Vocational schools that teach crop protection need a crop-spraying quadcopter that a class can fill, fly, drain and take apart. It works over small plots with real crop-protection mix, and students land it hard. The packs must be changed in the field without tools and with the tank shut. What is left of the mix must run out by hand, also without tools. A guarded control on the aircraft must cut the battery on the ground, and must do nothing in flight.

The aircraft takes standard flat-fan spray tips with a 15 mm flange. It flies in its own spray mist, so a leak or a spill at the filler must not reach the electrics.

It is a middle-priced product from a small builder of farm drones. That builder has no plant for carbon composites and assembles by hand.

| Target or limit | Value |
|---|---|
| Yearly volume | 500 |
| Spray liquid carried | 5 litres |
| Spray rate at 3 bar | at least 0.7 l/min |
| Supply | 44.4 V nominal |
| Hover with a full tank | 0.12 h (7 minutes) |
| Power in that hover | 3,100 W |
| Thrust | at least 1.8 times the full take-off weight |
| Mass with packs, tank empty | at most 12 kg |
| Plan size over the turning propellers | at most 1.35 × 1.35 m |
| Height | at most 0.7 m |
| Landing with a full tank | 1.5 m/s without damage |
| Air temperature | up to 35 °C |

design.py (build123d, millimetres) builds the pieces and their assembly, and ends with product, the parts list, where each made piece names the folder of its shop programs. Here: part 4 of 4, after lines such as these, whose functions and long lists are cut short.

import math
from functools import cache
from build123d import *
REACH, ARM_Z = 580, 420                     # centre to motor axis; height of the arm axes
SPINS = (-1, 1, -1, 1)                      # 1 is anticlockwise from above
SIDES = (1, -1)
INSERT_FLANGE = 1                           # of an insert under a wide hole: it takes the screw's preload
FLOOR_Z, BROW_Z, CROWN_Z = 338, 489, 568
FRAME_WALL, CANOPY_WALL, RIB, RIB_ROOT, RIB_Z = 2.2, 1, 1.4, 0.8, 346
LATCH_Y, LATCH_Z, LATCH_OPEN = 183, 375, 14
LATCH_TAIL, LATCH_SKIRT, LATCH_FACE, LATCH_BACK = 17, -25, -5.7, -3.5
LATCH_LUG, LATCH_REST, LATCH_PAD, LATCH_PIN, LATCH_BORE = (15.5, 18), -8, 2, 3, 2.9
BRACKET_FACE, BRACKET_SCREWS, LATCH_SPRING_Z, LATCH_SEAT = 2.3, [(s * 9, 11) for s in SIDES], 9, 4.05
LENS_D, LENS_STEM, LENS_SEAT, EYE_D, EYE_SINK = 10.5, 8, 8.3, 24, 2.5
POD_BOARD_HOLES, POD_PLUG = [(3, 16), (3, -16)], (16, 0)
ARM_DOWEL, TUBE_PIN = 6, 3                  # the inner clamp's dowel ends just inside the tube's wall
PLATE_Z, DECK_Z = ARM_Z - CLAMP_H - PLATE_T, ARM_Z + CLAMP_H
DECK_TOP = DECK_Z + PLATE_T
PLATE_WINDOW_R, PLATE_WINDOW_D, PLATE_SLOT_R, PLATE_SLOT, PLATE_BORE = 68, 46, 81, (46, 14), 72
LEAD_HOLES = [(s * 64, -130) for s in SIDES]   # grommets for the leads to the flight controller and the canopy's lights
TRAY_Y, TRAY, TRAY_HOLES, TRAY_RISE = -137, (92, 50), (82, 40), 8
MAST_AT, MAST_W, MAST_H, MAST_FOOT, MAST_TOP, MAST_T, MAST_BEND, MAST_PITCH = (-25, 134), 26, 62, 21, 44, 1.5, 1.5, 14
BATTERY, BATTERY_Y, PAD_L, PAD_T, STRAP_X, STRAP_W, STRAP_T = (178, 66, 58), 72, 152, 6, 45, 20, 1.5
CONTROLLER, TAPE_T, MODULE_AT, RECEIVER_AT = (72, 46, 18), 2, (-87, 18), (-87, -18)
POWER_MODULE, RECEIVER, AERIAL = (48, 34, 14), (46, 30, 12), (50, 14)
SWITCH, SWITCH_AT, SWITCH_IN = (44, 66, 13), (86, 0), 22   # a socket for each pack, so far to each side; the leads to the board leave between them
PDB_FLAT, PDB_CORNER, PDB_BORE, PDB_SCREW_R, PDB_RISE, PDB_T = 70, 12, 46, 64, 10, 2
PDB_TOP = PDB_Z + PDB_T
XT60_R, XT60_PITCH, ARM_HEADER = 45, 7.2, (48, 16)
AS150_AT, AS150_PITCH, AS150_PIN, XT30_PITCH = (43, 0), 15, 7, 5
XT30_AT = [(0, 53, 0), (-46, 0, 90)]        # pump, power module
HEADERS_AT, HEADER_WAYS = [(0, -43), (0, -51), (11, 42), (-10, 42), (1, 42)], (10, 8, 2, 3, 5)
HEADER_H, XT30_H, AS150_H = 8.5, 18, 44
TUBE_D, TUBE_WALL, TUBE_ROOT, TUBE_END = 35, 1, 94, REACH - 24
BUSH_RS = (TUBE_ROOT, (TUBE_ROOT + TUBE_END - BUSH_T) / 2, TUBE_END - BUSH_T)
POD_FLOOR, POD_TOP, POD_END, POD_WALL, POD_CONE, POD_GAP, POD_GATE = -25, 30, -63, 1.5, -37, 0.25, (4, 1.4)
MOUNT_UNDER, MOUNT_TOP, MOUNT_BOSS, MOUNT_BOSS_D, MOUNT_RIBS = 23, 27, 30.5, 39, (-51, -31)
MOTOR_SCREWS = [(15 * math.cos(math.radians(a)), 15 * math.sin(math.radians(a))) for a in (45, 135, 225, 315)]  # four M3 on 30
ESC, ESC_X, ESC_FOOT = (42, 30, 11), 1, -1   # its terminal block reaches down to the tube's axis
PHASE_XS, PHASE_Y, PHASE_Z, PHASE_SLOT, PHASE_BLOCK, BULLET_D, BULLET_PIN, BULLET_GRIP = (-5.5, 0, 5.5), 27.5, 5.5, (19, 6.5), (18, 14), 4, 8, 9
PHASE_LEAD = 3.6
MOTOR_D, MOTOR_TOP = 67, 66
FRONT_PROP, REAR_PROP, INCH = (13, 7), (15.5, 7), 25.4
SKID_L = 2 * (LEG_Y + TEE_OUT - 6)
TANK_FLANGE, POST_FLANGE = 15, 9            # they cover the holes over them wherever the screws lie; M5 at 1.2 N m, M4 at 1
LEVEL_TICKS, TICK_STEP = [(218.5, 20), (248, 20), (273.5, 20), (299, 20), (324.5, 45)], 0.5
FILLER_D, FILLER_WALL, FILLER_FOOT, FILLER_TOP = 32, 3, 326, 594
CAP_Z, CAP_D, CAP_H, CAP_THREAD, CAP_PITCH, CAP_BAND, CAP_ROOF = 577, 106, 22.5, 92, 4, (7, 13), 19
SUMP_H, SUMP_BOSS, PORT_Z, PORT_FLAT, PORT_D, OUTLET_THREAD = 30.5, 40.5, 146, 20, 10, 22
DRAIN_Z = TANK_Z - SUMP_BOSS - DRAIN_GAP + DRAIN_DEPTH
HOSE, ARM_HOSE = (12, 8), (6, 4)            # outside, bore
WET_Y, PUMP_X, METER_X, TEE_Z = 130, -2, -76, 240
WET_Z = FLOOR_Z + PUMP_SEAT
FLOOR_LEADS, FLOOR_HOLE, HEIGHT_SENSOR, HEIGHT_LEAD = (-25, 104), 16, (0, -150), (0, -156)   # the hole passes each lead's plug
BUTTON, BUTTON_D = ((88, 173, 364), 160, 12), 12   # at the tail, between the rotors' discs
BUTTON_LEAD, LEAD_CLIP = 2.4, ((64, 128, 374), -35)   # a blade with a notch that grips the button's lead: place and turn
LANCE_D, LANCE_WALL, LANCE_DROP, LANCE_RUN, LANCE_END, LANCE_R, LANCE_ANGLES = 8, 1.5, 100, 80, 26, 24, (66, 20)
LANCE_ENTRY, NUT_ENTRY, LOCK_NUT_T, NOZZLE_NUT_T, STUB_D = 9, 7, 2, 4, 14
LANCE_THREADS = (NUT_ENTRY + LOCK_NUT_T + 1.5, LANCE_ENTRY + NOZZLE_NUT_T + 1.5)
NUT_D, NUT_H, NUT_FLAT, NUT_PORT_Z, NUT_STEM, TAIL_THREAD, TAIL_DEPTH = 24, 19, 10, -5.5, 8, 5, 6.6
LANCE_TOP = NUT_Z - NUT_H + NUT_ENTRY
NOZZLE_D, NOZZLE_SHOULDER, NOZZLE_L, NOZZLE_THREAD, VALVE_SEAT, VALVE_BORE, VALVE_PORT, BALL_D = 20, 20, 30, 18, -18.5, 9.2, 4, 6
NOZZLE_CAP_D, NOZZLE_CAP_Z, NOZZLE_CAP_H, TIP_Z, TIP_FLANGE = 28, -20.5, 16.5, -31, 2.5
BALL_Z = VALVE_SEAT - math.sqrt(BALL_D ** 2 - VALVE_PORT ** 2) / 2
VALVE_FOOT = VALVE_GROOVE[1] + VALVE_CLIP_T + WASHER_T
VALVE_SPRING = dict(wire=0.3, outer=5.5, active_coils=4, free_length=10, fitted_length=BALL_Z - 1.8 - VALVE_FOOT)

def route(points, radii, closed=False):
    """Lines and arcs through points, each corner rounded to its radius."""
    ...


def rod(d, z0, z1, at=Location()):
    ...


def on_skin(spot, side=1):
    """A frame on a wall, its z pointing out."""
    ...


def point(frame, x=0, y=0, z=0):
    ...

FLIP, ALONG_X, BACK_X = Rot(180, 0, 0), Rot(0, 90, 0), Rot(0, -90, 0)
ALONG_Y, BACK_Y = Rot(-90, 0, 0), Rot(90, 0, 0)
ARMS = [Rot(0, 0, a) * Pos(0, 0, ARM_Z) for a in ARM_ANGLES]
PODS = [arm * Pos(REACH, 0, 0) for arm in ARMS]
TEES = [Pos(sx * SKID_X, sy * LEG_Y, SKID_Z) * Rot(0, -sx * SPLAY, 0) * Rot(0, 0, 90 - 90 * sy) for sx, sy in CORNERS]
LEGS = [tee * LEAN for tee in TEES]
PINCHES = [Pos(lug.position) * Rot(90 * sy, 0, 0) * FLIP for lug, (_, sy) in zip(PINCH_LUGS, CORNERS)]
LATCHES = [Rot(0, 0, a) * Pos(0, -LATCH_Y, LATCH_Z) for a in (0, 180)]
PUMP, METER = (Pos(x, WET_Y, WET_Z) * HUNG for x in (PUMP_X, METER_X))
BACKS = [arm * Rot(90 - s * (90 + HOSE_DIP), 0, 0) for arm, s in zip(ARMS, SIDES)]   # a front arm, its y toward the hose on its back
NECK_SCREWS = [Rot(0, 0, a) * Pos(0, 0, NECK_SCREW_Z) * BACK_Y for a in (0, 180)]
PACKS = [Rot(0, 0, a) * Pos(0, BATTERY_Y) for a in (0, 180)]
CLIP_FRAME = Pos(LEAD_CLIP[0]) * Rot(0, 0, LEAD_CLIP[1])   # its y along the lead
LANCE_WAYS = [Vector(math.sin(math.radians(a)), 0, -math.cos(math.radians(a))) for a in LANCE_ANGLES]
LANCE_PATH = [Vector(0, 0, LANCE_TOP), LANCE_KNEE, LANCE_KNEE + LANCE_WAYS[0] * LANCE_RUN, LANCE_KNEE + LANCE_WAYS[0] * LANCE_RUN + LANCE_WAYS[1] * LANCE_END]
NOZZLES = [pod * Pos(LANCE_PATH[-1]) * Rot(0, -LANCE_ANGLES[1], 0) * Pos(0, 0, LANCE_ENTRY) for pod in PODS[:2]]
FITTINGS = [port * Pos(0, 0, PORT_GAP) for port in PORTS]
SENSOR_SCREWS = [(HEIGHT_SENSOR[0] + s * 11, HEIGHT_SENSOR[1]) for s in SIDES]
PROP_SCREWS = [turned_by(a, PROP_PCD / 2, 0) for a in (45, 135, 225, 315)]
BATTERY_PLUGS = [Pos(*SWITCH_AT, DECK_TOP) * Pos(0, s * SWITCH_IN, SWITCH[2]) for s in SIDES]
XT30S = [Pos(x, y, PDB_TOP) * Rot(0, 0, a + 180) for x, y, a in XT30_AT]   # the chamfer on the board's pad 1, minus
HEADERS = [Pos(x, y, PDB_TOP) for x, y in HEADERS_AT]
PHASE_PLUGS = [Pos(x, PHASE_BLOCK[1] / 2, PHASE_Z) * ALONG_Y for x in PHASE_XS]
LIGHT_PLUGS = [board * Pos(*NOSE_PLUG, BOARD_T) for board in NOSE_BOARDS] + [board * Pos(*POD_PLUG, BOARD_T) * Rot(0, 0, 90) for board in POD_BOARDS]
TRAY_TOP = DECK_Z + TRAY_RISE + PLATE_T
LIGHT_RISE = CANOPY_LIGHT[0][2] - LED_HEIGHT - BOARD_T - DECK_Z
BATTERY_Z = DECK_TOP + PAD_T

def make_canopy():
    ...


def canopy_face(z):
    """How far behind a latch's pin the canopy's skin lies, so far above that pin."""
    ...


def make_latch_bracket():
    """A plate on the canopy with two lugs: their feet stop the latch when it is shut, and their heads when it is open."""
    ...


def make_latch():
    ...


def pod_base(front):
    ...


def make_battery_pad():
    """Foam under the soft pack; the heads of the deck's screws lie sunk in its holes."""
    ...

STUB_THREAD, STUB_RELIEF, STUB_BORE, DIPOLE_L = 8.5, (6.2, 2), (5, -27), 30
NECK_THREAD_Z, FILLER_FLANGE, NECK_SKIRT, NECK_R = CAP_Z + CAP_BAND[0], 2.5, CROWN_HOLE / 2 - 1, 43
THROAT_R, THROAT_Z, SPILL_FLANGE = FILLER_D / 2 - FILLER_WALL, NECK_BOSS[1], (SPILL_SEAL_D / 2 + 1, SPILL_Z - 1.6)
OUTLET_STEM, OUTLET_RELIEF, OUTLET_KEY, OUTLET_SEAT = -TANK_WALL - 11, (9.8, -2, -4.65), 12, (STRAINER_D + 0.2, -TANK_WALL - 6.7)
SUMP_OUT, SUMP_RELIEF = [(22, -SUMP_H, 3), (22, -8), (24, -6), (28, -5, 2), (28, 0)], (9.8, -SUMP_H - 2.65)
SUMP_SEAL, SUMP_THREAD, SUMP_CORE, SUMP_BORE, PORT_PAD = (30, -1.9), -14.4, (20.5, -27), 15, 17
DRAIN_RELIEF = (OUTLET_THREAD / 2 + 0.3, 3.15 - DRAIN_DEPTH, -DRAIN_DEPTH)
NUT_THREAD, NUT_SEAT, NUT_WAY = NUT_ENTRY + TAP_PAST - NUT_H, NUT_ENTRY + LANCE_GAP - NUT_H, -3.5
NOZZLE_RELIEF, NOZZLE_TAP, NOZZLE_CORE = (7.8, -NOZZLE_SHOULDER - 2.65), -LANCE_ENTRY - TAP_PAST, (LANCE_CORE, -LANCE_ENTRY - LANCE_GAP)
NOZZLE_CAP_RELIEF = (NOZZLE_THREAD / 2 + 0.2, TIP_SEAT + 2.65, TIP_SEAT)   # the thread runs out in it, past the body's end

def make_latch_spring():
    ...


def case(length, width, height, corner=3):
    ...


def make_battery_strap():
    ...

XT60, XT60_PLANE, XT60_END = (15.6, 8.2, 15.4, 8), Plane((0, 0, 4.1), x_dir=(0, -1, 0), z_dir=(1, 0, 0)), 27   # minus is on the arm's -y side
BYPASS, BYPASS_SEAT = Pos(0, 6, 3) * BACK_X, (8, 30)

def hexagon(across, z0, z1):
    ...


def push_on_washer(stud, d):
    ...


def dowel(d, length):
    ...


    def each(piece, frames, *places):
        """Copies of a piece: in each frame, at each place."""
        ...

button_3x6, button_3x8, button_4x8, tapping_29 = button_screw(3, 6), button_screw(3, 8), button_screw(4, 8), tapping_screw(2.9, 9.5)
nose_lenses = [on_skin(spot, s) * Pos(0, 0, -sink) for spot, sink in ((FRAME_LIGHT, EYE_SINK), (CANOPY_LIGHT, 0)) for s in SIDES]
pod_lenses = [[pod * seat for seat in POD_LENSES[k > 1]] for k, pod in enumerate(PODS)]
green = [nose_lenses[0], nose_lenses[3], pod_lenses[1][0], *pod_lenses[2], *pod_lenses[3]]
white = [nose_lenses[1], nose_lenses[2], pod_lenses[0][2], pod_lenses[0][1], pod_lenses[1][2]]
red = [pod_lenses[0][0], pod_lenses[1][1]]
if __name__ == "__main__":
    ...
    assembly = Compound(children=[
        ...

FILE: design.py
        *each(make_battery_pad(), PACKS, Pos(0, 0, DECK_TOP)),  # Battery pad
        *each(case(*BATTERY), PACKS, Pos(0, 0, BATTERY_Z)),  # Battery
        *each(make_battery_strap(), PACKS, *[Pos(s * STRAP_X, 0, DECK_Z - STRAP_T) for s in SIDES]),  # Battery strap

        Location() * make_canopy(),  # Canopy-1
        *each(push_on_washer(LENS_STEM, 15), nose_lenses[2:], Pos(0, 0, -CANOPY_WALL - 0.05)),  # Lens clip
        *each(make_latch_bracket(), LATCHES),  # Latch bracket
        *each(button_3x8, LATCHES, *[Pos(x, BRACKET_FACE, z) * BACK_Y for x, z in BRACKET_SCREWS]),  # Latch screw
        *each(hexagon(5.5, 0, 4) - rod(3, -1, 5), LATCHES, *[Pos(x, canopy_face(z + 1.5) + CANOPY_WALL, z) * ALONG_Y for x, z in BRACKET_SCREWS]),  # Latch nut
        *each(make_latch(), LATCHES),  # Latch
        *each(dowel(LATCH_PIN, 50), LATCHES, Pos(-25, 0, 0) * ALONG_X),  # Latch pin
        *each(make_latch_spring(), LATCHES, Pos(0, LATCH_BACK, LATCH_SPRING_Z) * ALONG_Y),  # Latch spring
    ])

    def of(name, k=None, groups=4):
        """The copies of a piece or of a family of pieces, or those of arm k."""
        names = FAMILIES.get(name) or [f"{name}-{n + 1}" for n in range(COPIES[name])]
        return names if k is None else names[k * len(names) // groups:(k + 1) * len(names) // groups]

    def way(frame, x=0, y=0, z=0):
        return [round(v, 5) for v in Vector(point(frame, x, y, z)) - frame.position]

    def put(copies, source, travel):
        return {"put": [copies] if isinstance(copies, str) else copies, "from": list(source), "travel": travel}

    def group(name, steps, source, travel):
        return [{"group": name, "steps": steps}, put("@" + name, source, travel)]

    def lead(d, colour, *points):
        """A cable on the frame, bent to three diameters at its corners."""
        edges = route(points, [3.15 * d] * len(points))
        marks = [(edge, t) for edge in edges for t in ((0, 0.5) if edge.geom_type == GeomType.CIRCLE else (0,))] + [(edges[-1], 1)]
        return {"d": d, "finish": f"{colour} rubber", "through": [["frame", list(edge @ t), list(edge % t)] for edge, t in marks]}

    def pair(d, ends, *points):
        """A red and a black core side by side; ends is the step from the middle to the red one."""
        return [lead(d, colour, *[Vector(p) + Vector(ends) * s for p in points]) for s, colour in zip(SIDES, ("red", "black"))]

    def made(material, finish, folder=None):
        return {"material": material, "finish": finish, "folder": folder}

    def bought(name, finish, grams, material="PA6", **more):
        return {"bought": name, "finish": finish, "grams": grams, "material": material, **more}

    def thread(male, d, pitch, z0, z1, x=0, y=0):
        return {"male": male, "d": d, "pitch": pitch, "from": [x, y, z0], "to": [x, y, z1]}

    ABOVE, BELOW = (0, 0, 1), (0, 0, -1)
    ALU, POM, NYLON = "aluminium 6061-T6", "acetal (POM)", "PA6-GF30"
    BLACK, DARK, ANODISED, WHITE = "#242629 plastic", "#3a3d41 plastic", "#3a3d41 anodised aluminium", "#f1f1f1 paint"
    STAINLESS = {"material": "stainless steel 304", "finish": "stainless steel"}
    MOTOR = "brushless outrunner motor 6015, 320 rpm/V, 44.4 V 2500 W, magnets N42SH, cooled by a centrifugal fan in its bell"
    PUMP_UNIT = "diaphragm pump with brushless motor and driver, 44.4 V 30 W, 1.5 L/min, 3.5 bar, with 4 bar bypass relief valve, IP67, 12 mm push-in ports"
    ROTOR_NAMES = ["front right rotor", "front left rotor", "rear left rotor", "rear right rotor"]
    VALVE_NAMES, LATCH_NAMES = ["right valve", "left valve"], ["front latch", "rear latch"]
    CONNECTORS = [f"{name} connector" for name in ("Signal", "Lamp", "Pump", "Meter", "Level")]
    STANDARD = {"ISO10511 M4": ["Pinch nut"], "INSERT M4x6": ["Pump insert"], "ISO4035 M8x0.75": ["Nozzle lock nut"], f"ISO2338 3x{ARM_DOWEL}": ["Arm dowel"],
                "CLINCH M3": ["Deck nut"], f"STANDOFF M3x{PDB_RISE}": ["Board standoff"], f"STANDOFF M3x{TRAY_RISE}": ["Tray standoff"],
                f"STANDOFF M3x{LIGHT_RISE:.0f}": ["Light standoff"], "ISO7089 M4": ["Post washer", "Valve washer"], "ISO7089 M8": ["Damper washer"], "NYLON M3": ["Bleed washer"],
                "ORING 25x2.5": ["Sump seal"], "ISO2338 3x10": ["Mount dowel"], "ISO10511 M3": ["Latch nut"], "DIN6799 6": ["Damper clip"],
                "ISO7380 M3x6": ["Deck light screw", "Board screw", "Tray screw", "Bracket screw", "Saddle screw", "Deck screw"], "ISO7380 M3x8": ["Sensor screw", "Filler screw", "Latch screw"],
                "ISO7380 M4x8": ["Pump screw", "Post screw"], "ISO7380 M5x12": ["Tank screw"],
                "ISO4762 M3x8": ["Base screw"], "ISO4762 M3x10": ["Motor screw"], "ISO4762 M3x16": ["Strap screw", "Controller screw", "Clamp screw"],
                "ISO4762 M4x16": ["Pinch screw"],
                "ISO10642 M3x8": ["Cover screw"], "ISO10642 M3x40": ["Propeller screw"],
                "TAPPING 2.2x6.5": ["Pod light screw"], "TAPPING 2.9x9.5": ["Socket screw", "Stay screw", "Frame light screw", "Fitting screw", "Leg screw", "Skid screw", "Neck screw"]}
    pieces = {
        **{name: made(NYLON, DARK) for name in ("Centre frame", "Front pod base", "Rear pod base", "Arm socket", "Skid tee", "Filler bracket")},
        **{name: made("ASA", "#f1f1f1 plastic") for name in ("Front pod cover", "Rear pod cover")},
        **{name: made("PA12", DARK) for name in ("Latch bracket", "Hose clip")}, "Latch": made("PA12", WHITE),
        **{name: made(ALU, ANODISED) for name in ("Lower plate", "Deck", "Controller tray", "Clamp saddle", "Clamp cap", "Arm tube", "Motor mount", "Motor strap", "Leg", "Skid")},
        **{name: made("aluminium 5052-H32", ANODISED) for name in ("Arm stay", "Aerial bracket", "Lance")},
        **{name: made(POM, DARK) for name in ("Pod collar", "Tank outlet", "Sump", "Drain cap", "Lance nut", "Nozzle body", "Nozzle cap", "Aerial stub")},
        **{name: made("FR4", "green plastic") for name in ("Distribution board", "Front light board", "Rear light board", "Nose light board")},
        **{name: made("foam", BLACK) for name in ("Controller pad", "Battery pad", "Spill seal", "Cap gasket", "Loom bush", "Right foot", "Left foot")},
        **{name: made("stainless steel 304", "stainless steel") for name in ("Latch spring", "Valve spring")},
        "Green lens": made("acrylic", "#4fe3b5 plastic", "lens"), "White lens": made("acrylic", "#ffffff plastic", "lens"), "Red lens": made("acrylic", "#ffb3a3 plastic", "lens"),
        "Propeller hub": made(ALU, "#1d1e20 anodised aluminium"), "Propeller cap": made(ALU, "#74787c anodised aluminium"),
        "Canopy": made("ASA", "#f1f1f1 plastic"), "Tank": made("HDPE", "#e9e9e9 plastic"), "Filler cap": made("HDPE", BLACK),
        **{name: made("HDPE", "#f1f1f1 plastic") for name in ("Filler neck", "Filler pipe")},
        **{name: {"bought": standard} | (STAINLESS if standard.startswith(("ISO", "DIN", "TAPPING")) else {}) for standard, names in STANDARD.items() for name in names},
        "Post insert": bought(f"flanged heat-set insert M4 x 6, flange {POST_FLANGE} x 1, brass", "brass", 0.8, "brass C360", threads=[thread(False, 4, 0.7, INSERT_FLANGE, -6)]),
        "Tank insert": bought(f"flanged heat-set insert M5 x 8, flange {TANK_FLANGE} x 1, brass", "brass", 1.9, "brass C360", threads=[thread(False, 5, 0.8, INSERT_FLANGE, -8)]),
        "Bleed screw": bought("wing screw M3 x 8, stainless with a nylon head", "#c4c6c8 plastic", 1, threads=[thread(True, 3, 0.5, 0, -8)]),
        "Valve ball": bought("stainless steel ball 6 mm", "stainless steel", 0.9, "stainless steel 316"),
        "Lens clip": bought(f"push-on fixing washer for a {LENS_STEM} mm stud, toothed", "stainless steel", 0.3, "stainless spring steel 301", flexible=True),
        "Valve clip": bought("internal circlip 9.8 x 0.8, stainless", "stainless steel", 0.15, "stainless spring steel 301", flexible=True),
        "Tank washer": bought("heavy washer DIN 7349 5.3 x 15 x 2, stainless", "stainless steel", 2.4, "stainless steel 304"),
        "Latch pin": bought("knurled hinge pin 3 x 50, stainless", "stainless steel", 2.8, "stainless steel 304"),  # drawn without its knurl
        "Motor base": bought(MOTOR, "aluminium", 36, ALU, threads=[thread(False, 3, 0.5, MOUNT_BOSS, 36.5, x, y) for x, y in MOTOR_SCREWS]),
        "Motor core": bought(MOTOR, "steel", 112, "electrical steel M270-35A"), "Motor winding": bought(MOTOR, "copper", 72, "copper"),
        "Motor bearing": bought(MOTOR, "steel", 3.5, "bearing steel 100Cr6"), "Motor magnets": bought(MOTOR, "nickel", 42, "steel"), "Motor clip": bought(MOTOR, "blackened steel", 0.2, "spring steel"),
        "Motor bell": bought(MOTOR, "#34373b paint", 62, ALU, threads=[thread(False, 3, 0.5, MOTOR_TOP + 2, 60, x, y) for x, y in PROP_SCREWS]),
        **{f"{end} propeller {hand}": bought(f"carbon propeller {d} x {pitch} inch, {sense}, 13,000 rpm at most, four holes on 20", "#606469 plastic", grams, NYLON)
           for end, (d, pitch), grams in (("Front", FRONT_PROP, 32), ("Rear", REAR_PROP, 37)) for hand, sense in (("CW", "clockwise"), ("CCW", "anticlockwise"))},
        "Speed controller": bought("potted brushless speed controller 12S 60 A with current limiter, lamp lead and 4 mm phase sockets", "#2f5fa8 paint", 38, ALU),
        "Phase plug": bought("bullet plug 4 mm 70 A, sleeved", BLACK, 1, "brass C360"),
        "Power switch": bought("potted solid-state anti-spark switch 12S 44.4 V 250 A with over-current trip, two AS150U sockets in series, self-holding, with button and in-flight lock inputs", BLACK, 85, ALU),
        "Battery": bought("lithium polymer battery 6S 22.2 V 10 Ah 25C, with protection board and thermistor", "#33475e plastic", 1350),
        "Battery strap": bought("hook and loop strap 20 x 300 with buckle", "black fabric", 6, "fabric"),
        "Flight controller": bought("sprayer flight controller 5 V 2 W with gyroscopes, accelerometers and barometer", BLACK, 87, ALU),
        "Power module": bought("power module 12S to 5 V 3 A with battery monitor", BLACK, 38), "Receiver": bought("radio receiver 2.4 GHz 5 V with two plug-in aerial leads", BLACK, 16),
        "Aerial": bought("sleeve dipole aerial 2.4 GHz in a rubber jacket", "black rubber", 1, "rubber EPDM"),
        "Satellite receiver": bought("GNSS receiver with compass 5 V", BLACK, 32),
        "Height sensor": bought("laser range finder 8 m 5 V", BLACK, 8, threads=[thread(False, 3, 0.5, 0, -6, x - HEIGHT_SENSOR[0]) for x, _ in SENSOR_SCREWS]),
        "Safety button": bought("sealed momentary push button M12x1 with guard ring and lead, normally open, 24 V 1 A", "#c0281e plastic", 7, threads=[thread(True, BUTTON_D, 1, 0, -12)]),
        "Button nut": bought("panel nut M12x1", "nickel", 1.1, "brass C360", threads=[thread(False, BUTTON_D, 1, 0, 2)]),
        "Lance lock nut": bought("panel nut M8x0.75, stainless", "#2b2c2e stainless steel", 0.9, "stainless steel 304", threads=[thread(False, LANCE_D, 0.75, 0, LOCK_NUT_T)]),
        "Level sensor": bought("conductive liquid sensor M10x1 5 V", BLACK, 6, threads=[thread(True, PORT_D, 1, 0, -9)]),
        "Loom sleeve": bought("split braided polyester sleeve 10 mm, cut to length", "black fabric", 4, "fabric"),
        "Motor socket": bought("connector XT60PW-F 60 A", "yellow plastic", 4), "Motor plug": bought("plug XT60-M 60 A", "yellow plastic", 3),
        "Supply socket": bought("connector XT30U-F 30 A", "yellow plastic", 1), "Supply plug": bought("plug XT30U-M 30 A", "yellow plastic", 1),
        "Battery socket": bought("connector AS150U-M 140 A, 280 A for seconds", BLACK, 13),
        **{name: bought("plug AS150U-F 140 A, 280 A for seconds", BLACK, 15) for name in ("Battery plug", "Feed plug")},
        "Light connector": bought("connector JST PH 2-way, header and plug", "white plastic", 0.2), "Arm connector": bought("connector JST PH 4-way, header and plug", "white plastic", 0.4),

        **{name: bought(f"connector JST PH {ways}-way, header and plug", "white plastic", ways / 10) for name, ways in zip(CONNECTORS, HEADER_WAYS)},
        "Grommet": bought("cable grommet 18 in a 22 hole", "black rubber", 1.3, "rubber EPDM"),
        "Floor grommet": bought("split cable grommet 10 in a 16 hole", "black rubber", 1, "rubber EPDM"),
        "Lance damper": bought("anti-vibration grommet 8 in a 14.4 hole, 40 Shore A", "black rubber", 0.9, "rubber EPDM"),
        "Phase bung": bought("rubber bung for three 3.6 mm leads in a 19 x 6.5 slot, 40 Shore A, moulded to order", "black rubber", 0.4, "rubber EPDM"),
        **{name: bought("edge grommet strip for 1.5 mm sheet, cut to length", "black rubber", 0.8, "rubber EPDM") for name in ("Slot grommet", "Window grommet")},
        **{name: bought(f"sealing washer {size}", "black rubber", grams, "rubber EPDM") for name, size, grams in (
            ("Port seal", "10 x 14 x 1", 0.1), ("Lance seal", "4 x 7 x 3.5", 0.1), ("Tail seal", "5 x 8 x 1", 0.05), ("Drain gasket", "13.5 x 23 x 2", 0.6), ("Tip gasket", "6 x 15 x 1.2", 0.2))},
        "Pump case": bought(PUMP_UNIT, BLACK, 205, threads=[{"male": False, "d": PORT_D, "pitch": 1, "from": point(BYPASS, z=BYPASS_SEAT[1]), "to": point(BYPASS, z=BYPASS_SEAT[0])}]),
        "Pump rotor": bought(PUMP_UNIT, "steel", 65, "steel"), "Pump bypass": bought(PUMP_UNIT, DARK, 5, POM, threads=[thread(True, PORT_D, 1, BYPASS_SEAT[1], BYPASS_SEAT[0] + 2)]),
        "Flow meter": bought("turbine flow meter 0.15 to 1.5 L/min 5 V, 12 mm push-in ports", "white plastic", 26, POM),
        "Splitter": bought("push-in reducing tee 12 to 6 and 6, 10 bar", BLACK, 12, POM),
        "Lance tail": bought("hose tail M5 to 4 mm, stainless", "stainless steel", 2, "stainless steel 316", threads=[thread(True, TAIL_THREAD, 0.8, 0, -5)]),
        "Tail ferrule": bought("hose clamp ferrule 6 mm", ANODISED, 0.2, "aluminium 5052-H32"),
        "Stub nut": bought("nylon lock nut M14x1", BLACK, 0.6, threads=[thread(False, STUB_D, 1, 0, 5)]),
        "Hose tail": bought("hose tail M10x1 to 8 mm", DARK, 2.5, POM, threads=[thread(True, PORT_D, 1, 0, -8)]),
        "Drain valve": bought("quarter-turn ball valve M10x1 to 8 mm hose tail, with wing handle", DARK, 9, POM, threads=[thread(True, PORT_D, 1, 0, -8)]),
        "Hose ferrule": bought("hose clamp ferrule 12 mm", ANODISED, 4, "aluminium 5052-H32"),
        **{name: bought("soft polyurethane hose 12 x 8, 6 bar, bend radius 29", "#45474a plastic", grams, "TPU", tube=HOSE[0]) for name, grams in (("Suction hose", 33), ("Link hose", 3), ("Drain hose", 10))},
        "Pressure hose": bought("polyurethane hose 12 x 8, 10 bar", "#45474a plastic", 3, "TPU", tube=HOSE[0]),
        **{name: bought("clear polyurethane hose 6 x 4, 10 bar", "clear", 15, "TPU", tube=ARM_HOSE[0]) for name in ("Right arm hose", "Left arm hose")},
        "Spray tip": bought("flat fan spray tip 110-01, 0.39 L/min at 3 bar", "#e4e4e4 plastic", 2.5, POM),
        "Filler basket": bought("filler strainer basket 80 mm, 30 mesh", "white plastic", 7, "PP"), "Outlet strainer": bought("thimble strainer 14 mm, 100 mesh", "green plastic", 1, "PP"),
        "Pipe seal": bought("pipe-to-tank seal 32 mm", "black rubber", 8, "rubber EPDM"),
        "Breather": bought("silicone duckbill and umbrella valve 8 mm, opens inward at 5 mbar and outward at 30, 3 L/min at 20 mbar", "#b9bcbe rubber", 0.6, "silicone"),
    }
    for name, piece in pieces.items():
        if "folder" in piece:
            piece["folder"] = piece["folder"] or name.lower().replace(" ", "_")
    for name in ("Propeller screw", "Socket screw", "Stay screw", "Leg screw", "Skid screw", "Pinch nut", "Nozzle lock nut"):
        pieces[name]["finish"] = "#2b2c2e stainless steel"
    pieces["Filler neck"]["threads"] = [thread(True, CAP_THREAD, CAP_PITCH, FILLER_TOP, NECK_THREAD_Z)]
    pieces["Filler cap"]["threads"] = [thread(False, CAP_THREAD, CAP_PITCH, *CAP_BAND)]
    pieces["Tank outlet"]["threads"] = [thread(True, OUTLET_THREAD, 1.5, OUTLET_STEM, OUTLET_RELIEF[2])]
    pieces["Sump"]["threads"] = [thread(False, OUTLET_THREAD, 1.5, SUMP_SEAL[1], SUMP_THREAD), thread(True, OUTLET_THREAD, 1.5, -SUMP_BOSS, SUMP_RELIEF[1])]
    pieces["Drain cap"]["threads"] = [thread(False, OUTLET_THREAD, 1.5, 0, DRAIN_RELIEF[1])]
    pieces["Lance nut"]["threads"] = [thread(False, LANCE_D, 0.75, -NUT_H, NUT_THREAD)]
    pieces["Lance"]["threads"] = [thread(True, LANCE_D, 0.75, LANCE_TOP, LANCE_TOP - LANCE_THREADS[0]),
                                  {"male": True, "d": LANCE_D, "pitch": 0.75, "from": list(LANCE_PATH[-1]), "to": list(LANCE_PATH[-1] - LANCE_WAYS[1] * LANCE_THREADS[1])}]
    pieces["Nozzle body"]["threads"] = [thread(False, LANCE_D, 0.75, 0, NOZZLE_TAP), thread(True, NOZZLE_THREAD, 1.5, -NOZZLE_L, NOZZLE_RELIEF[1])]
    pieces["Nozzle cap"]["threads"] = [thread(False, NOZZLE_THREAD, 1.5, 0, NOZZLE_CAP_RELIEF[1])]
    pieces["Aerial stub"]["threads"] = [thread(True, STUB_D, 1, STUB_THREAD, STUB_RELIEF[1])]

    COPIES = {name: 1 for name in pieces} | {name: count for count, names in {
        2: "Red lens, Sensor screw, Skid, Supply socket, Supply plug, Slot grommet, Fitting screw, Aerial stub, Stub nut, Lance damper, Lance nut, Damper washer, "
           "Damper clip, Tail seal, Lance tail, Tail ferrule, Lance lock nut, Lance, Nozzle body, Bleed washer, Bleed screw, Valve ball, Valve spring, Valve washer, Valve clip, "
           "Tip gasket, Spray tip, Nozzle cap, Bracket screw, Battery, Battery pad, Battery plug, Neck screw, Latch bracket, Latch, Latch pin, Latch spring, Aerial, Lens clip, Nozzle lock nut",
        3: "Grommet, Port seal",
        4: "Post insert, Pump insert, Pinch nut, Battery strap, Nose light board, Frame light screw, Deck light screw, Leg, Pinch screw, Skid tee, Leg screw, Skid screw, "
           "Filler screw, Pump screw, Loom sleeve, Board standoff, Post washer, Post screw, Board screw, Motor socket, Motor plug, Arm connector, Arm socket, Arm tube, Tray standoff, "
           "Light standoff, Arm dowel, Arm stay, Socket screw, Stay screw, Pod collar, Motor mount, Mount dowel, Motor base, Motor core, Motor winding, Motor bell, "
           "Motor magnets, Motor clip, Speed controller, Propeller hub, Propeller cap, Tray screw, Latch screw, Latch nut, Hose clip, Lance seal, "
           "Tank insert, Tank washer, Tank screw, Phase bung",
        6: "Deck nut",
        8: "Light connector, Clamp saddle, Clamp cap, Motor strap, Cover screw, Motor bearing, Controller screw, Pod light screw",
        12: "Phase plug, Loom bush",
        16: "Saddle screw, Clamp screw, Deck screw, Strap screw, Motor screw, Base screw, Propeller screw"}.items() for name in names.split(", ")}
    # pieces that differ between front and rear, or from hand to hand, in the order of the arms
    FAMILIES = {**{name: [f"{end} {kind}-{n}" for end in ("Front", "Rear") for n in (1, 2)] for name, kind in (("Pod cover", "pod cover"), ("Pod base", "pod base"), ("Pod light board", "light board"))},
                "Foot": [f"{hand} foot-{n}" for n in (1, 2) for hand in ("Right", "Left")],
                "Propeller": [f"{end} propeller {hand}-1" for end in ("Front", "Rear") for hand in ("CW", "CCW")]}

    def lens_at(frame):
        return next(f"{colour} lens-{k + 1}" for colour, frames in (("Green", green), ("White", white), ("Red", red)) for k, f in enumerate(frames) if f is frame)

    def joined(kind, first, second):
        """Each copy of first with its own of second, or with the only one."""
        a, b = (of(n) if isinstance(n, str) else n for n in (first, second))
        return [[copy, b[k * len(b) // len(a)], kind] for k, copy in enumerate(a)]

    propellers = of("Propeller")
    arm_hoses = ["Right arm hose-1", "Left arm hose-1"]
    # Machine screws in metal are set with medium threadlocker, which is not listed as a join
    joins = [join for kind, pairs in {
        "press": [*[(name, "Centre frame") for name in ("Post insert", "Pump insert")], ("Tank insert", "Tank"), ("Pipe seal", "Tank"),
                  ("Board standoff", "Lower plate"), *[(name, "Deck") for name in ("Deck nut", "Tray standoff", "Light standoff", "Grommet", "Window grommet")],
                  ("Loom bush", "Arm tube"), ("Loom bush", "Loom sleeve"), ("Arm dowel", of("Clamp cap")[::2]),
                  ("Lens clip", [lens_at(f) for f in nose_lenses[2:]]), ("Aerial", "Aerial stub"), ("Floor grommet", "Centre frame"), ("Slot grommet", "Lower plate"), ("Lance damper", of("Pod base")[:2]),
                  ("Mount dowel", "Motor mount"), ("Latch pin", "Latch"), ("Breather", "Filler cap"), ("Cap gasket", "Filler cap"),
                  ("Drain gasket", "Drain cap"), ("Outlet strainer", "Drain gasket"), ("Spill seal", "Filler neck"),
                  ("Motor plug", "Motor socket"), ("Supply plug", "Supply socket"), ("Feed plug", "Battery socket"), ("Battery plug", "Power switch"), ("Phase plug", "Speed controller"),
                  ("Phase bung", "Pod cover"), ("Drain hose", "Drain valve"), ("Suction hose", "Hose tail"), ("Suction hose", "Flow meter"), ("Link hose", "Flow meter"), ("Link hose", "Pump case"), ("Pressure hose", "Pump case"), ("Pressure hose", "Splitter"),
                  (arm_hoses, "Splitter"), (arm_hoses, "Lance tail")],
        "clamp": [("Leg", "Centre frame"), ("Clamp cap", "Arm tube"), ("Clamp saddle", "Arm tube"), ("Motor strap", "Arm tube"), ("Motor mount", "Arm tube")],
        "snap": [("Valve clip", "Nozzle body"), ("Damper clip", "Lance nut")],
        "crimp": [("Hose ferrule", "Suction hose"), ("Tail ferrule", arm_hoses)],
        "weld": [("Filler pipe", "Filler neck")],  # butt fusion on a hot plate at 210 C, as on polyethylene water pipe; tried for leaks before it is fitted
        "tie": [("Battery strap", "Battery")],  # hook and loop through a buckle
        "rests": [("Filler basket", "Filler neck")],
        "solder": [*[(name, "Distribution board") for name in ("Motor socket", "Supply socket", "Battery socket", "Arm connector", *CONNECTORS)],
                   ("Light connector", of("Nose light board") + of("Pod light board"))],
        # under the foam and the avionics the glue is double-sided tape
        "glue": [([lens_at(f) for f in nose_lenses[:2]], "Centre frame"), ([lens_at(f) for frames in pod_lenses for f in frames], "Pod base"), ("Hose clip", of("Arm tube")[:2]), ("Foot", "Skid tee"),
                 ("Controller pad", "Controller tray"), ("Flight controller", "Controller pad"), *[(name, "Deck") for name in ("Power module", "Power switch", "Receiver", "Battery pad")],
                 ("Satellite receiver", "Aerial bracket")],
    }.items() for pair in pairs for join in joined(kind, *pair)]

    # ------------------------------------------------------------ order of assembly
    # leads are drawn through with the piece they end on, and a ferrule is crimped once its hose is in
    def light_board(name, k, connector):
        return group(f"{name.lower()} {k + 1}", [{"put": of(name, k)}, put(f"Light connector-{connector + 1}", ABOVE, 12)], ABOVE, 130)

    def pod_base(k):
        if k < 2:
            back = way(PODS[k], -1)
            fitting = [put(f"Lance damper-{k + 1}", BELOW, 15), put(f"Lance nut-{k + 1}", BELOW, 20), put(f"Damper washer-{k + 1}", ABOVE, 70),
                       {"put": [f"Damper clip-{k + 1}"], "path": [way(PODS[k], 10), [0, 0, 70]]}, *[put(f"{name}-{k + 1}", back, 20) for name in ("Tail seal", "Lance tail", "Tail ferrule")]]
        else:
            fitting = [put(f"Stub nut-{k - 1}", ABOVE, 60), put(f"Aerial stub-{k - 1}", BELOW, 15), put(f"Aerial-{k - 1}", ABOVE, 90)]
        return group(f"pod base {k + 1}", [{"put": of("Pod base", k)}, *[put(lens_at(f), way(f, z=1), 10) for f in pod_lenses[k]], *fitting,
                                           *light_board("Pod light board", k, 4 + k), put(of("Pod light screw", k), ABOVE, 15)], BELOW, 60)

    def arm(k):
        """An arm is built and wired on the bench; its plugs go through the frame's barrel ahead of it."""
        out = way(ARMS[k], 1)
        loom = [{"put": of("Loom sleeve", k)}, *[put(bush, out, TUBE_END + 10 - r) for bush, r in zip(of("Loom bush", k), BUSH_RS)]]
        steps = [{"put": of("Arm tube", k)}, *group(f"loom {k + 1}", loom, out, TUBE_END - TUBE_ROOT + 10), put(of("Pod collar", k), out, 70),
                 *group(f"mount {k + 1}", [{"put": of("Motor mount", k)}, put(of("Mount dowel", k), ABOVE, 15)], ABOVE, 40),
                 put(of("Motor strap", k), BELOW, 30), put(of("Strap screw", k), BELOW, 22), *group(f"pod cover {k + 1}", [{"put": of("Pod cover", k)}, put(of("Phase bung", k), BELOW, 50)], ABOVE, 70), put(of("Cover screw", k), ABOVE, 15),
                 put([c for n in ("base", "core", "winding", "bearing", "bell", "magnets", "clip") for c in of("Motor " + n, k)], ABOVE, 30), put(of("Motor screw", k), BELOW, 20),
                 put(of("Speed controller", k), BELOW, 60), put(of("Controller screw", k), BELOW, 22), {"put": of("Phase plug", k), "path": [way(PODS[k], y=10), [0, 0, -45]]},
                 *pod_base(k), put(of("Base screw", k), BELOW, 55)]
        steps += [put(of("Hose clip", k, 2), way(BACKS[k], y=1), 15)] if k < 2 else []
        inner, outer = of("Clamp cap", k)
        return [put(of("Arm socket", k), out, 25), *group(f"arm {k + 1}", steps, out, 200), {"put": of("Motor plug", k), "path": [way(ARMS[k], 12), [0, 0, 70]]},
                *group(f"inner cap {k + 1}", [{"put": [inner]}, put(of("Arm dowel", k), ABOVE, 10)], ABOVE, 50), put(outer, ABOVE, 50), put(of("Clamp screw", k), ABOVE, 40),
                put(of("Arm stay", k), BELOW, 30), put(of("Socket screw", k), BELOW, 15), put(of("Stay screw", k), out, 15)]

    order = [{"put": ["Centre frame-1"]}, put(of("Post insert"), ABOVE, 20), put(of("Pump insert") + ["Floor grommet-1"], BELOW, 10)]
    for k in range(2):
        order += [put(lens_at(nose_lenses[k]), way(nose_lenses[k], z=1), 15), *light_board("Nose light board", k, k)]
    order += [put(of("Frame light screw"), ABOVE, 20), put("Height sensor-1", BELOW, 20), put(of("Sensor screw"), ABOVE, 20),
              put("Safety button-1", way(on_skin(BUTTON), z=1), 25), put("Button nut-1", way(on_skin(BUTTON), z=-1), 26)]
    for k in range(4):
        order += [put(of("Leg", k), way(LEGS[k], z=-1), 70), put(of("Pinch screw", k), way(PINCHES[k], z=1), 25), put(of("Pinch nut", k), way(PINCHES[k], z=-1), 10),
                  put(of("Skid tee", k), way(LEGS[k], z=-1), 65), put(of("Leg screw", k), way(LEGS[k], y=-1), 15)]
    order += [put(of("Skid"), (0, -1, 0), SKID_L + 20)]
    for k in range(4):
        order += [put(of("Skid screw", k), way(TEES[k], z=-1), 15), put(of("Foot", k), way(TEES[k], y=1), 35)]
    order += [*group("tank", [{"put": ["Tank-1"]}, put(of("Tank insert"), ABOVE, 15), put("Tank outlet-1", ABOVE, 200),
                              *group("sump", [{"put": ["Sump-1"]}, put("Sump seal-1", ABOVE, 8)], BELOW, 20),
                              put("Port seal-1", (-1, 0, 0), 10), put("Hose tail-1", (-1, 0, 0), 20), put("Hose ferrule-1", (-1, 0, 0), 30),
                              put("Port seal-2", (0, 1, 0), 10), put("Level sensor-1", (0, 1, 0), 25),
                              put("Port seal-3", (1, 0, 0), 10), put("Drain valve-1", (1, 0, 0), 25), put("Drain hose-1", (1, 0, 0), 30), put("Pipe seal-1", ABOVE, 15)], BELOW, 60),
              put(of("Tank washer"), ABOVE, 15), put(of("Tank screw"), ABOVE, 20),
              *group("drain", [{"put": ["Drain cap-1"]}, put("Drain gasket-1", ABOVE, 20), put("Outlet strainer-1", ABOVE, 20)], BELOW, 40),
              *group("pump", [{"put": ["Pump case-1", "Pump rotor-1", "Pump bypass-1"]}, put("Link hose-1", (-1, 0, 0), 20), put("Flow meter-1", (-1, 0, 0), 20),
                              put("Pressure hose-1", BELOW, 20), put("Splitter-1", BELOW, 20)], BELOW, 40),
              put(of("Pump screw") + of("Fitting screw"), BELOW, 20),
              *group("lower plate", [{"put": ["Lower plate-1"]}, put(of("Board standoff"), BELOW, 15), put(of("Slot grommet"), ABOVE, 10),
                                     put(of("Clamp saddle"), ABOVE, 15), put(of("Saddle screw"), BELOW, 15)], ABOVE, 90),
              put(of("Post washer"), ABOVE, 20), put(of("Post screw"), ABOVE, 20),
              *group("distribution board", [{"put": ["Distribution board-1"]},
                                            put([c for n in ("Motor socket", "Supply socket", "Battery socket", "Arm connector", *CONNECTORS) for c in of(n)], ABOVE, 15)], ABOVE, 80),
              put(of("Board screw"), ABOVE, 15), put(of("Supply plug"), ABOVE, 15),
              *[step for k in range(4) for step in arm(k)],
              *group("deck", [{"put": ["Deck-1"]}, put(of("Deck nut") + of("Tray standoff") + of("Light standoff"), BELOW, 20), put(of("Grommet") + of("Window grommet"), ABOVE, 10)], ABOVE, 50),
              put(of("Deck screw"), ABOVE, 15)]
    for k in range(2):
        down, side = way(NOZZLES[k], z=-1), way(NOZZLES[k], -1)
        order += [put(f"Lance seal-{2 * k + 1}", BELOW, 22), *group(f"lance {k + 1}", [{"put": [f"Lance-{k + 1}"]}, put(f"Lance lock nut-{k + 1}", ABOVE, 15)], BELOW, 20), put(f"Nozzle lock nut-{k + 1}", down, 18),
                  *group(f"nozzle {k + 1}", [{"put": of("Nozzle body", k, 2)}, put(f"Lance seal-{2 * k + 2}", way(NOZZLES[k], z=1), 22),
                                             *[put(f"Valve {name}-{k + 1}", down, 22) for name in ("ball", "spring", "washer", "clip")]], down, 22),
                  *[put(f"{name}-{k + 1}", source, 22) for name, source in (("Bleed washer", side), ("Bleed screw", side), ("Tip gasket", down), ("Spray tip", down), ("Nozzle cap", down))]]
    order += [{"put": ["Suction hose-1", *arm_hoses], "in_place": "threaded"},
              put("Filler bracket-1", ABOVE, 40), put(of("Filler screw"), ABOVE, 15),
              *group("filler", [{"put": ["Filler neck-1"]}, put("Filler pipe-1", BELOW, 20), put("Spill seal-1", ABOVE, 30)], ABOVE, 240),
              *[put(screw, way(at, z=1), 15) for screw, at in zip(of("Neck screw"), NECK_SCREWS)], put("Filler basket-1", ABOVE, 45),
              *light_board("Nose light board", 2, 2), *light_board("Nose light board", 3, 3), put(of("Deck light screw"), ABOVE, 15),
              put("Controller tray-1", ABOVE, 30), put(of("Tray screw"), ABOVE, 15), put(["Controller pad-1", *of("Battery pad"), "Power module-1", "Power switch-1", "Receiver-1"], ABOVE, 30),
              put("Feed plug-1", ABOVE, 35), put("Flight controller-1", ABOVE, 30), put("Aerial bracket-1", ABOVE, 40), put(of("Bracket screw"), ABOVE, 15), put("Satellite receiver-1", ABOVE, 30),
              put(of("Battery"), ABOVE, 40), {"put": of("Battery strap"), "in_place": "threaded"}, put(of("Battery plug"), ABOVE, 20),
              put(of("Propeller hub"), ABOVE, 20), put(propellers, ABOVE, 20), put(of("Propeller cap"), ABOVE, 20), put(of("Propeller screw"), ABOVE, 45),
              *group("canopy", [{"put": ["Canopy-1"]}, *[put(lens_at(f), way(f, z=1), 15) for f in nose_lenses[2:]],
                                *[put(clip, way(f, z=-1), 10) for clip, f in zip(of("Lens clip"), nose_lenses[2:])],
                                *[put(of(name, k, 2), way(LATCHES[k], y=s), 15) for k in range(2) for name, s in (("Latch bracket", -1), ("Latch screw", -1), ("Latch nut", 1))]], ABOVE, 240)]
    for k in range(2):
        order += [put(f"Latch spring-{k + 1}", way(LATCHES[k], y=-1), 15), put(f"Latch-{k + 1}", way(LATCHES[k], y=-1), 20), put(f"Latch pin-{k + 1}", (1, 0, 0), 60)]
    order += group("cap", [{"put": ["Filler cap-1"]}, put("Cap gasket-1", BELOW, 25), put("Breather-1", ABOVE, 12)], ABOVE, 25)

    # ------------------------------------------------------------ harness
    def arm_leads(k):
        """Supply, throttle and lamp cores lie side by side in the sleeve. The lamp lead's loop lets the pod's base hang 90 mm down while it is plugged."""
        arm, pod, face, level = ARMS[k], PODS[k], -PHASE_BLOCK[0] / 2, PDB_TOP - ARM_Z
        power = [lead(4, colour, point(arm, XT60_R + XT60_END, s * XT60_PITCH / 2, level + 4.1), point(arm, 76, s * XT60_PITCH / 2, level + 4.1), point(arm, TUBE_ROOT - 5, s * 2.1, -0.8),
                      point(pod, -21, s * 2.1, -0.8), point(pod, -12, s * 2.6, 1.8), point(pod, face, s * 2.6, 1.8)) for s, colour in zip(SIDES, ("red", "black"))]
        signal = lead(3, "grey", point(arm, *ARM_HEADER, level + HEADER_H), point(arm, *ARM_HEADER, 9.5), point(arm, TUBE_ROOT - 7, 0.9, 2.5),
                      point(pod, -21, 0.9, 2.5), point(pod, -12, 0.9, 6.5), point(pod, face, 0.9, 6.5))
        phases = [lead(PHASE_LEAD, colour, point(pod, x, PHASE_Y, MOUNT_BOSS), point(pod, x, PHASE_Y, PHASE_Z), point(pod * at, z=BULLET_GRIP))
                  for x, at, colour in zip(PHASE_XS, PHASE_PLUGS, ("red", "yellow", "blue"))]
        loop = [(ESC_X + ESC[0] / 2, -8, 19), (37, -8, 19), (37, 14, 17), (24, 14, 15), (24, -14, 12), (37, -14, 10)]
        lamp = [lead(1.2, colour, *[point(pod, x, y, z + 0.7 * s) for x, y, z in loop], point(pod, 37, s, 6 + 0.7 * s), point(pod, POD_PLUG[0], s, 6), point(LIGHT_PLUGS[4 + k], s, 0, HEADER_H))
                for s, colour in zip(SIDES, ("red", "black"))]
        return [*power, signal, *phases, *lamp]

    def aerial_lead(k, y, x, *detour):
        """Through the arm's sleeve, and in a loop round the speed controller's block to the stub."""
        loop = [(-19, -2.6, 2.7), (-13, -12, 2), (34, -12, 1), (34, 12, -1), (0, 12, -4), (0, 0, -4), (0, 0, POD_CONE + STUB_BORE[1] + DIPOLE_L)]
        return lead(1.8, "black", (RECEIVER_AT[0] + RECEIVER[0] / 2, y, 450), (-60, y, 450), (x, -5, 450), (x, -5, 435), *detour, point(ARMS[k], 68, -3, 15),
                    point(ARMS[k], TUBE_ROOT - 5, -2.6, 2.7), *[point(PODS[k], *p) for p in loop])

    def through_floor(x, y, top, bottom):
        """Down through the floor's grommet, so far off its middle."""
        return [(FLOOR_LEADS[0] + x, FLOOR_LEADS[1] + y, z) for z in (top, bottom)]

    def through_deck(k, x, y, bottom, top):
        """Up through one of the deck's front grommets, so far off its middle."""
        return [(LEAD_HOLES[k][0] + x, LEAD_HOLES[k][1] + y, z) for z in (bottom, top)]

    def to_controller(side, y, *points):
        """On into a socket in the flight controller's side."""
        return [*points, *[(side * x, TRAY_Y + y, port_z) for x in (port_x + 9, port_x)]]

    def plug(k, x, z):
        """Up from a signal connector."""
        return [point(HEADERS[k], x, 0, HEADER_H), (HEADERS_AT[k][0] + x, HEADERS_AT[k][1], z)]

    def down_to(frame, z):
        top = point(frame, z=HEADER_H)
        return [(*top[:2], z), top]

    port_z, port_x, puck = TRAY_TOP + TAPE_T + 9, CONTROLLER[0] / 2 - 1.5, (-AERIAL[0] / 2, MAST_AT[1], DECK_TOP + MAST_H + 5)
    pump_side, switch_top, poles = WET_Y - 19.5, DECK_TOP + SWITCH[2], list(zip(SIDES, ("red", "black")))
    cables = [
        *[lead(6, colour, (BATTERY[0] / 2, t * y, 484), (x, t * y, 484), (x, t * y, 524), (*point(at, -s * AS150_PITCH / 2)[:2], 524), point(at, -s * AS150_PITCH / 2, 0, AS150_H))
          for t, at in zip(SIDES, BATTERY_PLUGS) for (s, colour), x, y in zip(poles, (110, 122), (76, 62))],  # the packs to the power switch
        *[lead(6, colour, *[(x, s * AS150_PITCH / 2, z) for x, z in ((SWITCH_AT[0], switch_top), (SWITCH_AT[0], 476), (AS150_AT[0], 476), (AS150_AT[0], PDB_TOP + AS150_H))])
          for s, colour in poles],  # power switch to the board
        *[cable for k in range(4) for cable in arm_leads(k)],
        aerial_lead(2, -12, -50), aerial_lead(3, -16, -42, (-30, 36, 436), (36, 33, 436)),
        *[lead(2.4, colour, point(XT30S[0], -s * XT30_PITCH / 2, 0, XT30_H), *[(s * XT30_PITCH / 2, y, z) for y, z in ((XT30_AT[0][1], 437), (PLATE_SLOT_R, 437), (PLATE_SLOT_R, 380))],
               *through_floor(1.3 * s, -2.6, 362, WET_Z + 1.3 * s), (50, 100, WET_Z + 1.3 * s), (50, pump_side, WET_Z + 1.3 * s)) for s, colour in poles],  # pump supply
        lead(2, "white", *plug(2, 0, 425), (9, 79, 425), (9, 79, 386), *through_floor(3, 0.5, 366, WET_Z + 6), (56, 103, WET_Z + 6), (56, pump_side + 1, WET_Z + 6)),  # pump pulses
        lead(2.4, "yellow", *plug(3, 0, 428), (-12, PLATE_SLOT_R, 428), (-12, PLATE_SLOT_R, 384), *through_floor(-3, 0.6, 364, 286), (METER_X, WET_Y, 286), point(METER, z=13)),  # flow meter
        lead(2.4, "black", *plug(4, 0, 432), (18, PLATE_SLOT_R, 432), (18, PLATE_SLOT_R, 367), (-8, 116, 364), *through_floor(0, 3, 356, 215), (0, 70, PORT_Z), point(FITTINGS[1], z=16)),  # level sensor
        lead(BUTTON_LEAD, "black", (SWITCH_AT[0] - SWITCH[0] / 2 + 1.5, 12, 449), (54, 12, 449), (54, 12, 429), (54, 30, 429), (14, 30, 429), (16, 52, 438), (13, 84, 438), (13, 84, LEAD_CLIP[0][2]),
             point(CLIP_FRAME, y=-14), point(CLIP_FRAME, y=10), point(on_skin(BUTTON), z=-25 - EYE_SINK)),  # button to the power switch
        lead(1.8, "yellow", *to_controller(1, 14, (96, -SWITCH[1] / 2, 449), (96, -44, 449), (96, -112, port_z), (58, -112, port_z))),  # in-flight lock
        *pair(2.4, (0, XT30_PITCH / 2, 0), point(XT30S[1], z=XT30_H), (*XT30_AT[1][:2], 450), (MODULE_AT[0] + POWER_MODULE[0] / 2, 8, 450)),  # power module
        lead(3, "black", *to_controller(-1, 10, (-98, RECEIVER_AT[1] - RECEIVER[1] / 2, 449), (-98, -116, 449), (-62, -116, port_z))),  # receiver
        lead(3, "black", *to_controller(-1, 15, (-100, MODULE_AT[1], DECK_TOP + POWER_MODULE[2]), (-100, MODULE_AT[1], 468), (-100, -111, 468), (-58, -111, port_z))),  # 5 V
        lead(3, "black", *to_controller(-1, -12, puck, (-45, *puck[1:]), (-104, 124, 486), (-104, -112, 486), (-60, TRAY_Y - 16, 486), (-60, TRAY_Y - 16, port_z))),  # satellite receiver
        lead(4, "grey", *to_controller(-1, -3, *plug(0, 0, 434), *through_deck(1, 1, 1.5, 434, port_z))),  # the board to the flight controller
        lead(3, "black", *to_controller(1, -3, (*HEIGHT_LEAD, FLOOR_Z), (*HEIGHT_LEAD, 360), *through_deck(0, -2, 0, 412, port_z))),  # height sensor
        *[core for k, s in enumerate(SIDES) for core in pair(1.2, (1, 0, 0), *plug(1, s * 6, 426), (s * 14, -PLATE_SLOT_R, 426), (s * 14, -PLATE_SLOT_R, 378), *down_to(LIGHT_PLUGS[k], 378))],
        *[core for k, s in enumerate(SIDES) for core in pair(1.2, (1, 0, 0), *plug(1, s * 2, 429), *through_deck(k, s * 4.5, -3.5, 429, 478), *down_to(LIGHT_PLUGS[2 + k], 478))],
    ]

    HOVER_TURNS, VALVE_LIFT = 360 * 12, 2
    product = {
        "name": "Crop-spraying quadcopter",
        "yearly": 500,
        "pieces": pieces,
        "bodies": {"frame": ["Centre frame-1"],
                   **{name: [c for n in ("Motor bell", "Motor magnets", "Motor clip", "Propeller hub", "Propeller cap", "Propeller screw") for c in of(n, k)] + [propellers[k]]
                      for k, name in enumerate(ROTOR_NAMES)},
                   "pump shaft": ["Pump rotor-1"], "cap": ["Filler cap-1", "Cap gasket-1", "Breather-1"], "drain": ["Drain cap-1", "Drain gasket-1", "Outlet strainer-1"],
                   "canopy": ["Canopy-1", *[c for n in ("Lens clip", "Latch bracket", "Latch screw", "Latch nut", "Latch spring") for c in of(n)], *[lens_at(f) for f in nose_lenses[2:]]],
                   **{name: [f"Latch-{k + 1}", f"Latch pin-{k + 1}"] for k, name in enumerate(LATCH_NAMES)},
                   **{name: [f"Valve ball-{k + 1}"] for k, name in enumerate(VALVE_NAMES)}},
        "joins": joins,
        "joints": [*[{"name": name, "type": "hinge", "on": "frame", "moves": name, "at": point(PODS[k], z=MOTOR_TOP), "axis": ABOVE} for k, name in enumerate(ROTOR_NAMES)],
                   {"name": "pump shaft", "type": "hinge", "on": "frame", "moves": "pump shaft", "at": point(PUMP, y=-60), "axis": way(PUMP, y=1)},
                   {"name": "cap", "type": "screw", "on": "frame", "moves": "cap", "at": [0, 0, CAP_Z], "axis": ABOVE, "pitch": CAP_PITCH, "range": [0, 950], "comes_out": True,
                    "holds_by": ["Cap gasket-1", "Filler neck-1"]},
                   {"name": "drain", "type": "screw", "on": "frame", "moves": "drain", "at": [0, 0, DRAIN_Z], "axis": BELOW, "pitch": 1.5, "range": [0, 2280], "comes_out": True,
                    "holds_by": ["Drain gasket-1", "Sump-1"]},
                   # drawn pressed home; in use the spill seal lifts it by LATCH_GAP against the latches
                   {"name": "canopy", "type": "slide", "on": "frame", "moves": "canopy", "at": [0, 0, CROWN_Z], "axis": ABOVE, "range": [0, 230], "comes_out": True,
                    "holds_by": "hand", "after": {name: LATCH_OPEN for name in LATCH_NAMES}},
                   *[{"name": name, "type": "hinge", "on": "canopy", "moves": name, "at": point(LATCHES[k]), "axis": way(LATCHES[k], -1), "range": [0, LATCH_OPEN]} for k, name in enumerate(LATCH_NAMES)],
                   # a ball opens at 0.5 bar and has no stop; its spring balances the flow well within this lift
                   *[{"name": name, "type": "slide", "on": "frame", "moves": name, "at": point(NOZZLES[k], z=BALL_Z), "axis": way(NOZZLES[k], z=-1), "range": [0, VALVE_LIFT], "holds_by": "load"}
                     for k, name in enumerate(VALVE_NAMES)]],
        "stops": [*[{"joint": name, "at": at, "between": [f"Latch-{k + 1}", f"Latch bracket-{k + 1}"]} for k, name in enumerate(LATCH_NAMES) for at in (0, LATCH_OPEN)],
                  *[{"joint": name, "at": 0, "between": [f"Valve ball-{k + 1}", f"Nozzle body-{k + 1}"]} for k, name in enumerate(VALVE_NAMES)],
                  {"joint": "canopy", "at": 0, "between": ["Canopy-1", "Centre frame-1"]}],
        "springs": [*[{"copy": f"Latch spring-{k + 1}", "from": ["canopy", point(LATCHES[k], 0, LATCH_SEAT, LATCH_SPRING_Z)], "to": [name, point(LATCHES[k], 0, LATCH_BACK, LATCH_SPRING_Z)]}
                      for k, name in enumerate(LATCH_NAMES)],
                    *[{"copy": f"Valve spring-{k + 1}", "from": ["frame", point(NOZZLES[k], z=VALVE_FOOT)], "to": [name, point(NOZZLES[k], z=VALVE_FOOT + VALVE_SPRING["fitted_length"])]}
                      for k, name in enumerate(VALVE_NAMES)]],
        # 320 rpm/V is 0.030 N m an ampere: 33 A lasting, 60 A peak. Full, at 15 kg, a rotor hovers at 37 N and 0.82 N m. With the drop in packs and leads
        # it reaches 74 N at 1.65 N m and 57 A, at 12,100 rpm in front and 9,800 behind: the thrust is twice the weight
        # Each speed controller's limiter holds its motor to 60 A, whatever the throttle and the packs' charge
        "drives": [*[{"joint": name, "by": [f"Motor core-{k + 1}", f"Motor magnets-{k + 1}"], "rated": 1, "peak": 1.8, "speed": rpm * 6, "brake": False}
                     for k, (name, rpm) in enumerate(zip(ROTOR_NAMES, (12100, 12100, 9800, 9800)))],
                   {"joint": "pump shaft", "by": ["Pump case-1", "Pump rotor-1"], "rated": 0.07, "peak": 0.15, "speed": 3000 * 6, "brake": False}],
        "tools": [{"on": "Tank-1", "at": [0, 0, LEVEL_TICKS[2][0]], "payload_kg": 5}],  # the tank filled to its long tick
        "balances": True,

        # Rails
        #   44.4 V, two packs in series, 70 A in hover, 200 A for seconds: an 8 AWG pair and AS150U from each to the power switch, which trips on a short; the same on to the distribution board
        #   44.4 V, 52 A peak to each speed controller: XT60 and a 12 AWG pair in its arm; three 14 AWG phase leads with bullet plugs to the motor, 60 A peak
        #   44.4 V, 3 A fuses: XT30 to the pump's own driver, XT30 to the power module
        #   12 V, 0.5 A, converter on the board: four nose light boards, and each pod's light board through the arm's four-core lead
        #   5 V, 3 A, power module: flight controller, and through it receiver, satellite receiver, height sensor, flow meter and level sensor
        # Signals
        #   ten-core lead from flight controller to board: four throttles (on through the arms' four-core leads), pump pulses, flow, empty, 5 V and two grounds
        #   pump pulses, flow meter and the level sensor: three leads and plugs, through the floor's grommet
        #   power switch: it holds itself on. The safety button, pressed for 2 s, turns it on, or cuts the battery from motors, pump and board; a broken or shorted lead changes nothing
        #   in-flight lock: from take-off to landing the flight controller blocks the button. In the air the transmitter's motor cut stops all throttle and pump pulses
        "cables": cables,
        "order": order,
        "show": [{"light": True, "seconds": 0.5},
                 {"move": {name: s * HOVER_TURNS // 4 for name, s in zip(ROTOR_NAMES, SPINS)}, "seconds": 1.5},
                 {"move": {**{name: s * HOVER_TURNS // 2 for name, s in zip(ROTOR_NAMES, SPINS)}, "pump shaft": 720, **{name: VALVE_LIFT for name in VALVE_NAMES}}, "seconds": 1, "steady": True},
                 {"move": {**{name: s * HOVER_TURNS for name, s in zip(ROTOR_NAMES, SPINS)}, "pump shaft": 2160}, "seconds": 2, "steady": True},
                 {"move": {**{name: s * (HOVER_TURNS + 720) for name, s in zip(ROTOR_NAMES, SPINS)}, **{name: 0 for name in VALVE_NAMES}}, "seconds": 1}],
        "carries": [{"on": ["Tank-1"], "newtons": 100}],  # a full tank at twice its weight,
        "spec": {"grams": 10000,
                 "volts": 44.4, "watts": 3100, "run_hours": 0.12,  # in hover with a full tank; it sprays the tank out in 6.5 minutes
                 # full thrust on one arm, and a leg's share of a landing at 1.5 m/s; the others are alike
                 "loads": [{"on": "Motor base-1", "newtons": 74, "way": ABOVE}, {"on": "Skid tee-1", "newtons": 440, "way": ABOVE}],
                 "flows": [{"of": "water", "bar": 3.5, "in": [THROAT_R, 0, FILLER_TOP - 3], "out": point(NOZZLES[k], z=TIP_Z - 5), "open": {name: VALVE_LIFT}, "shut": {name: 0}} for k, name in enumerate(VALVE_NAMES)]},
    }
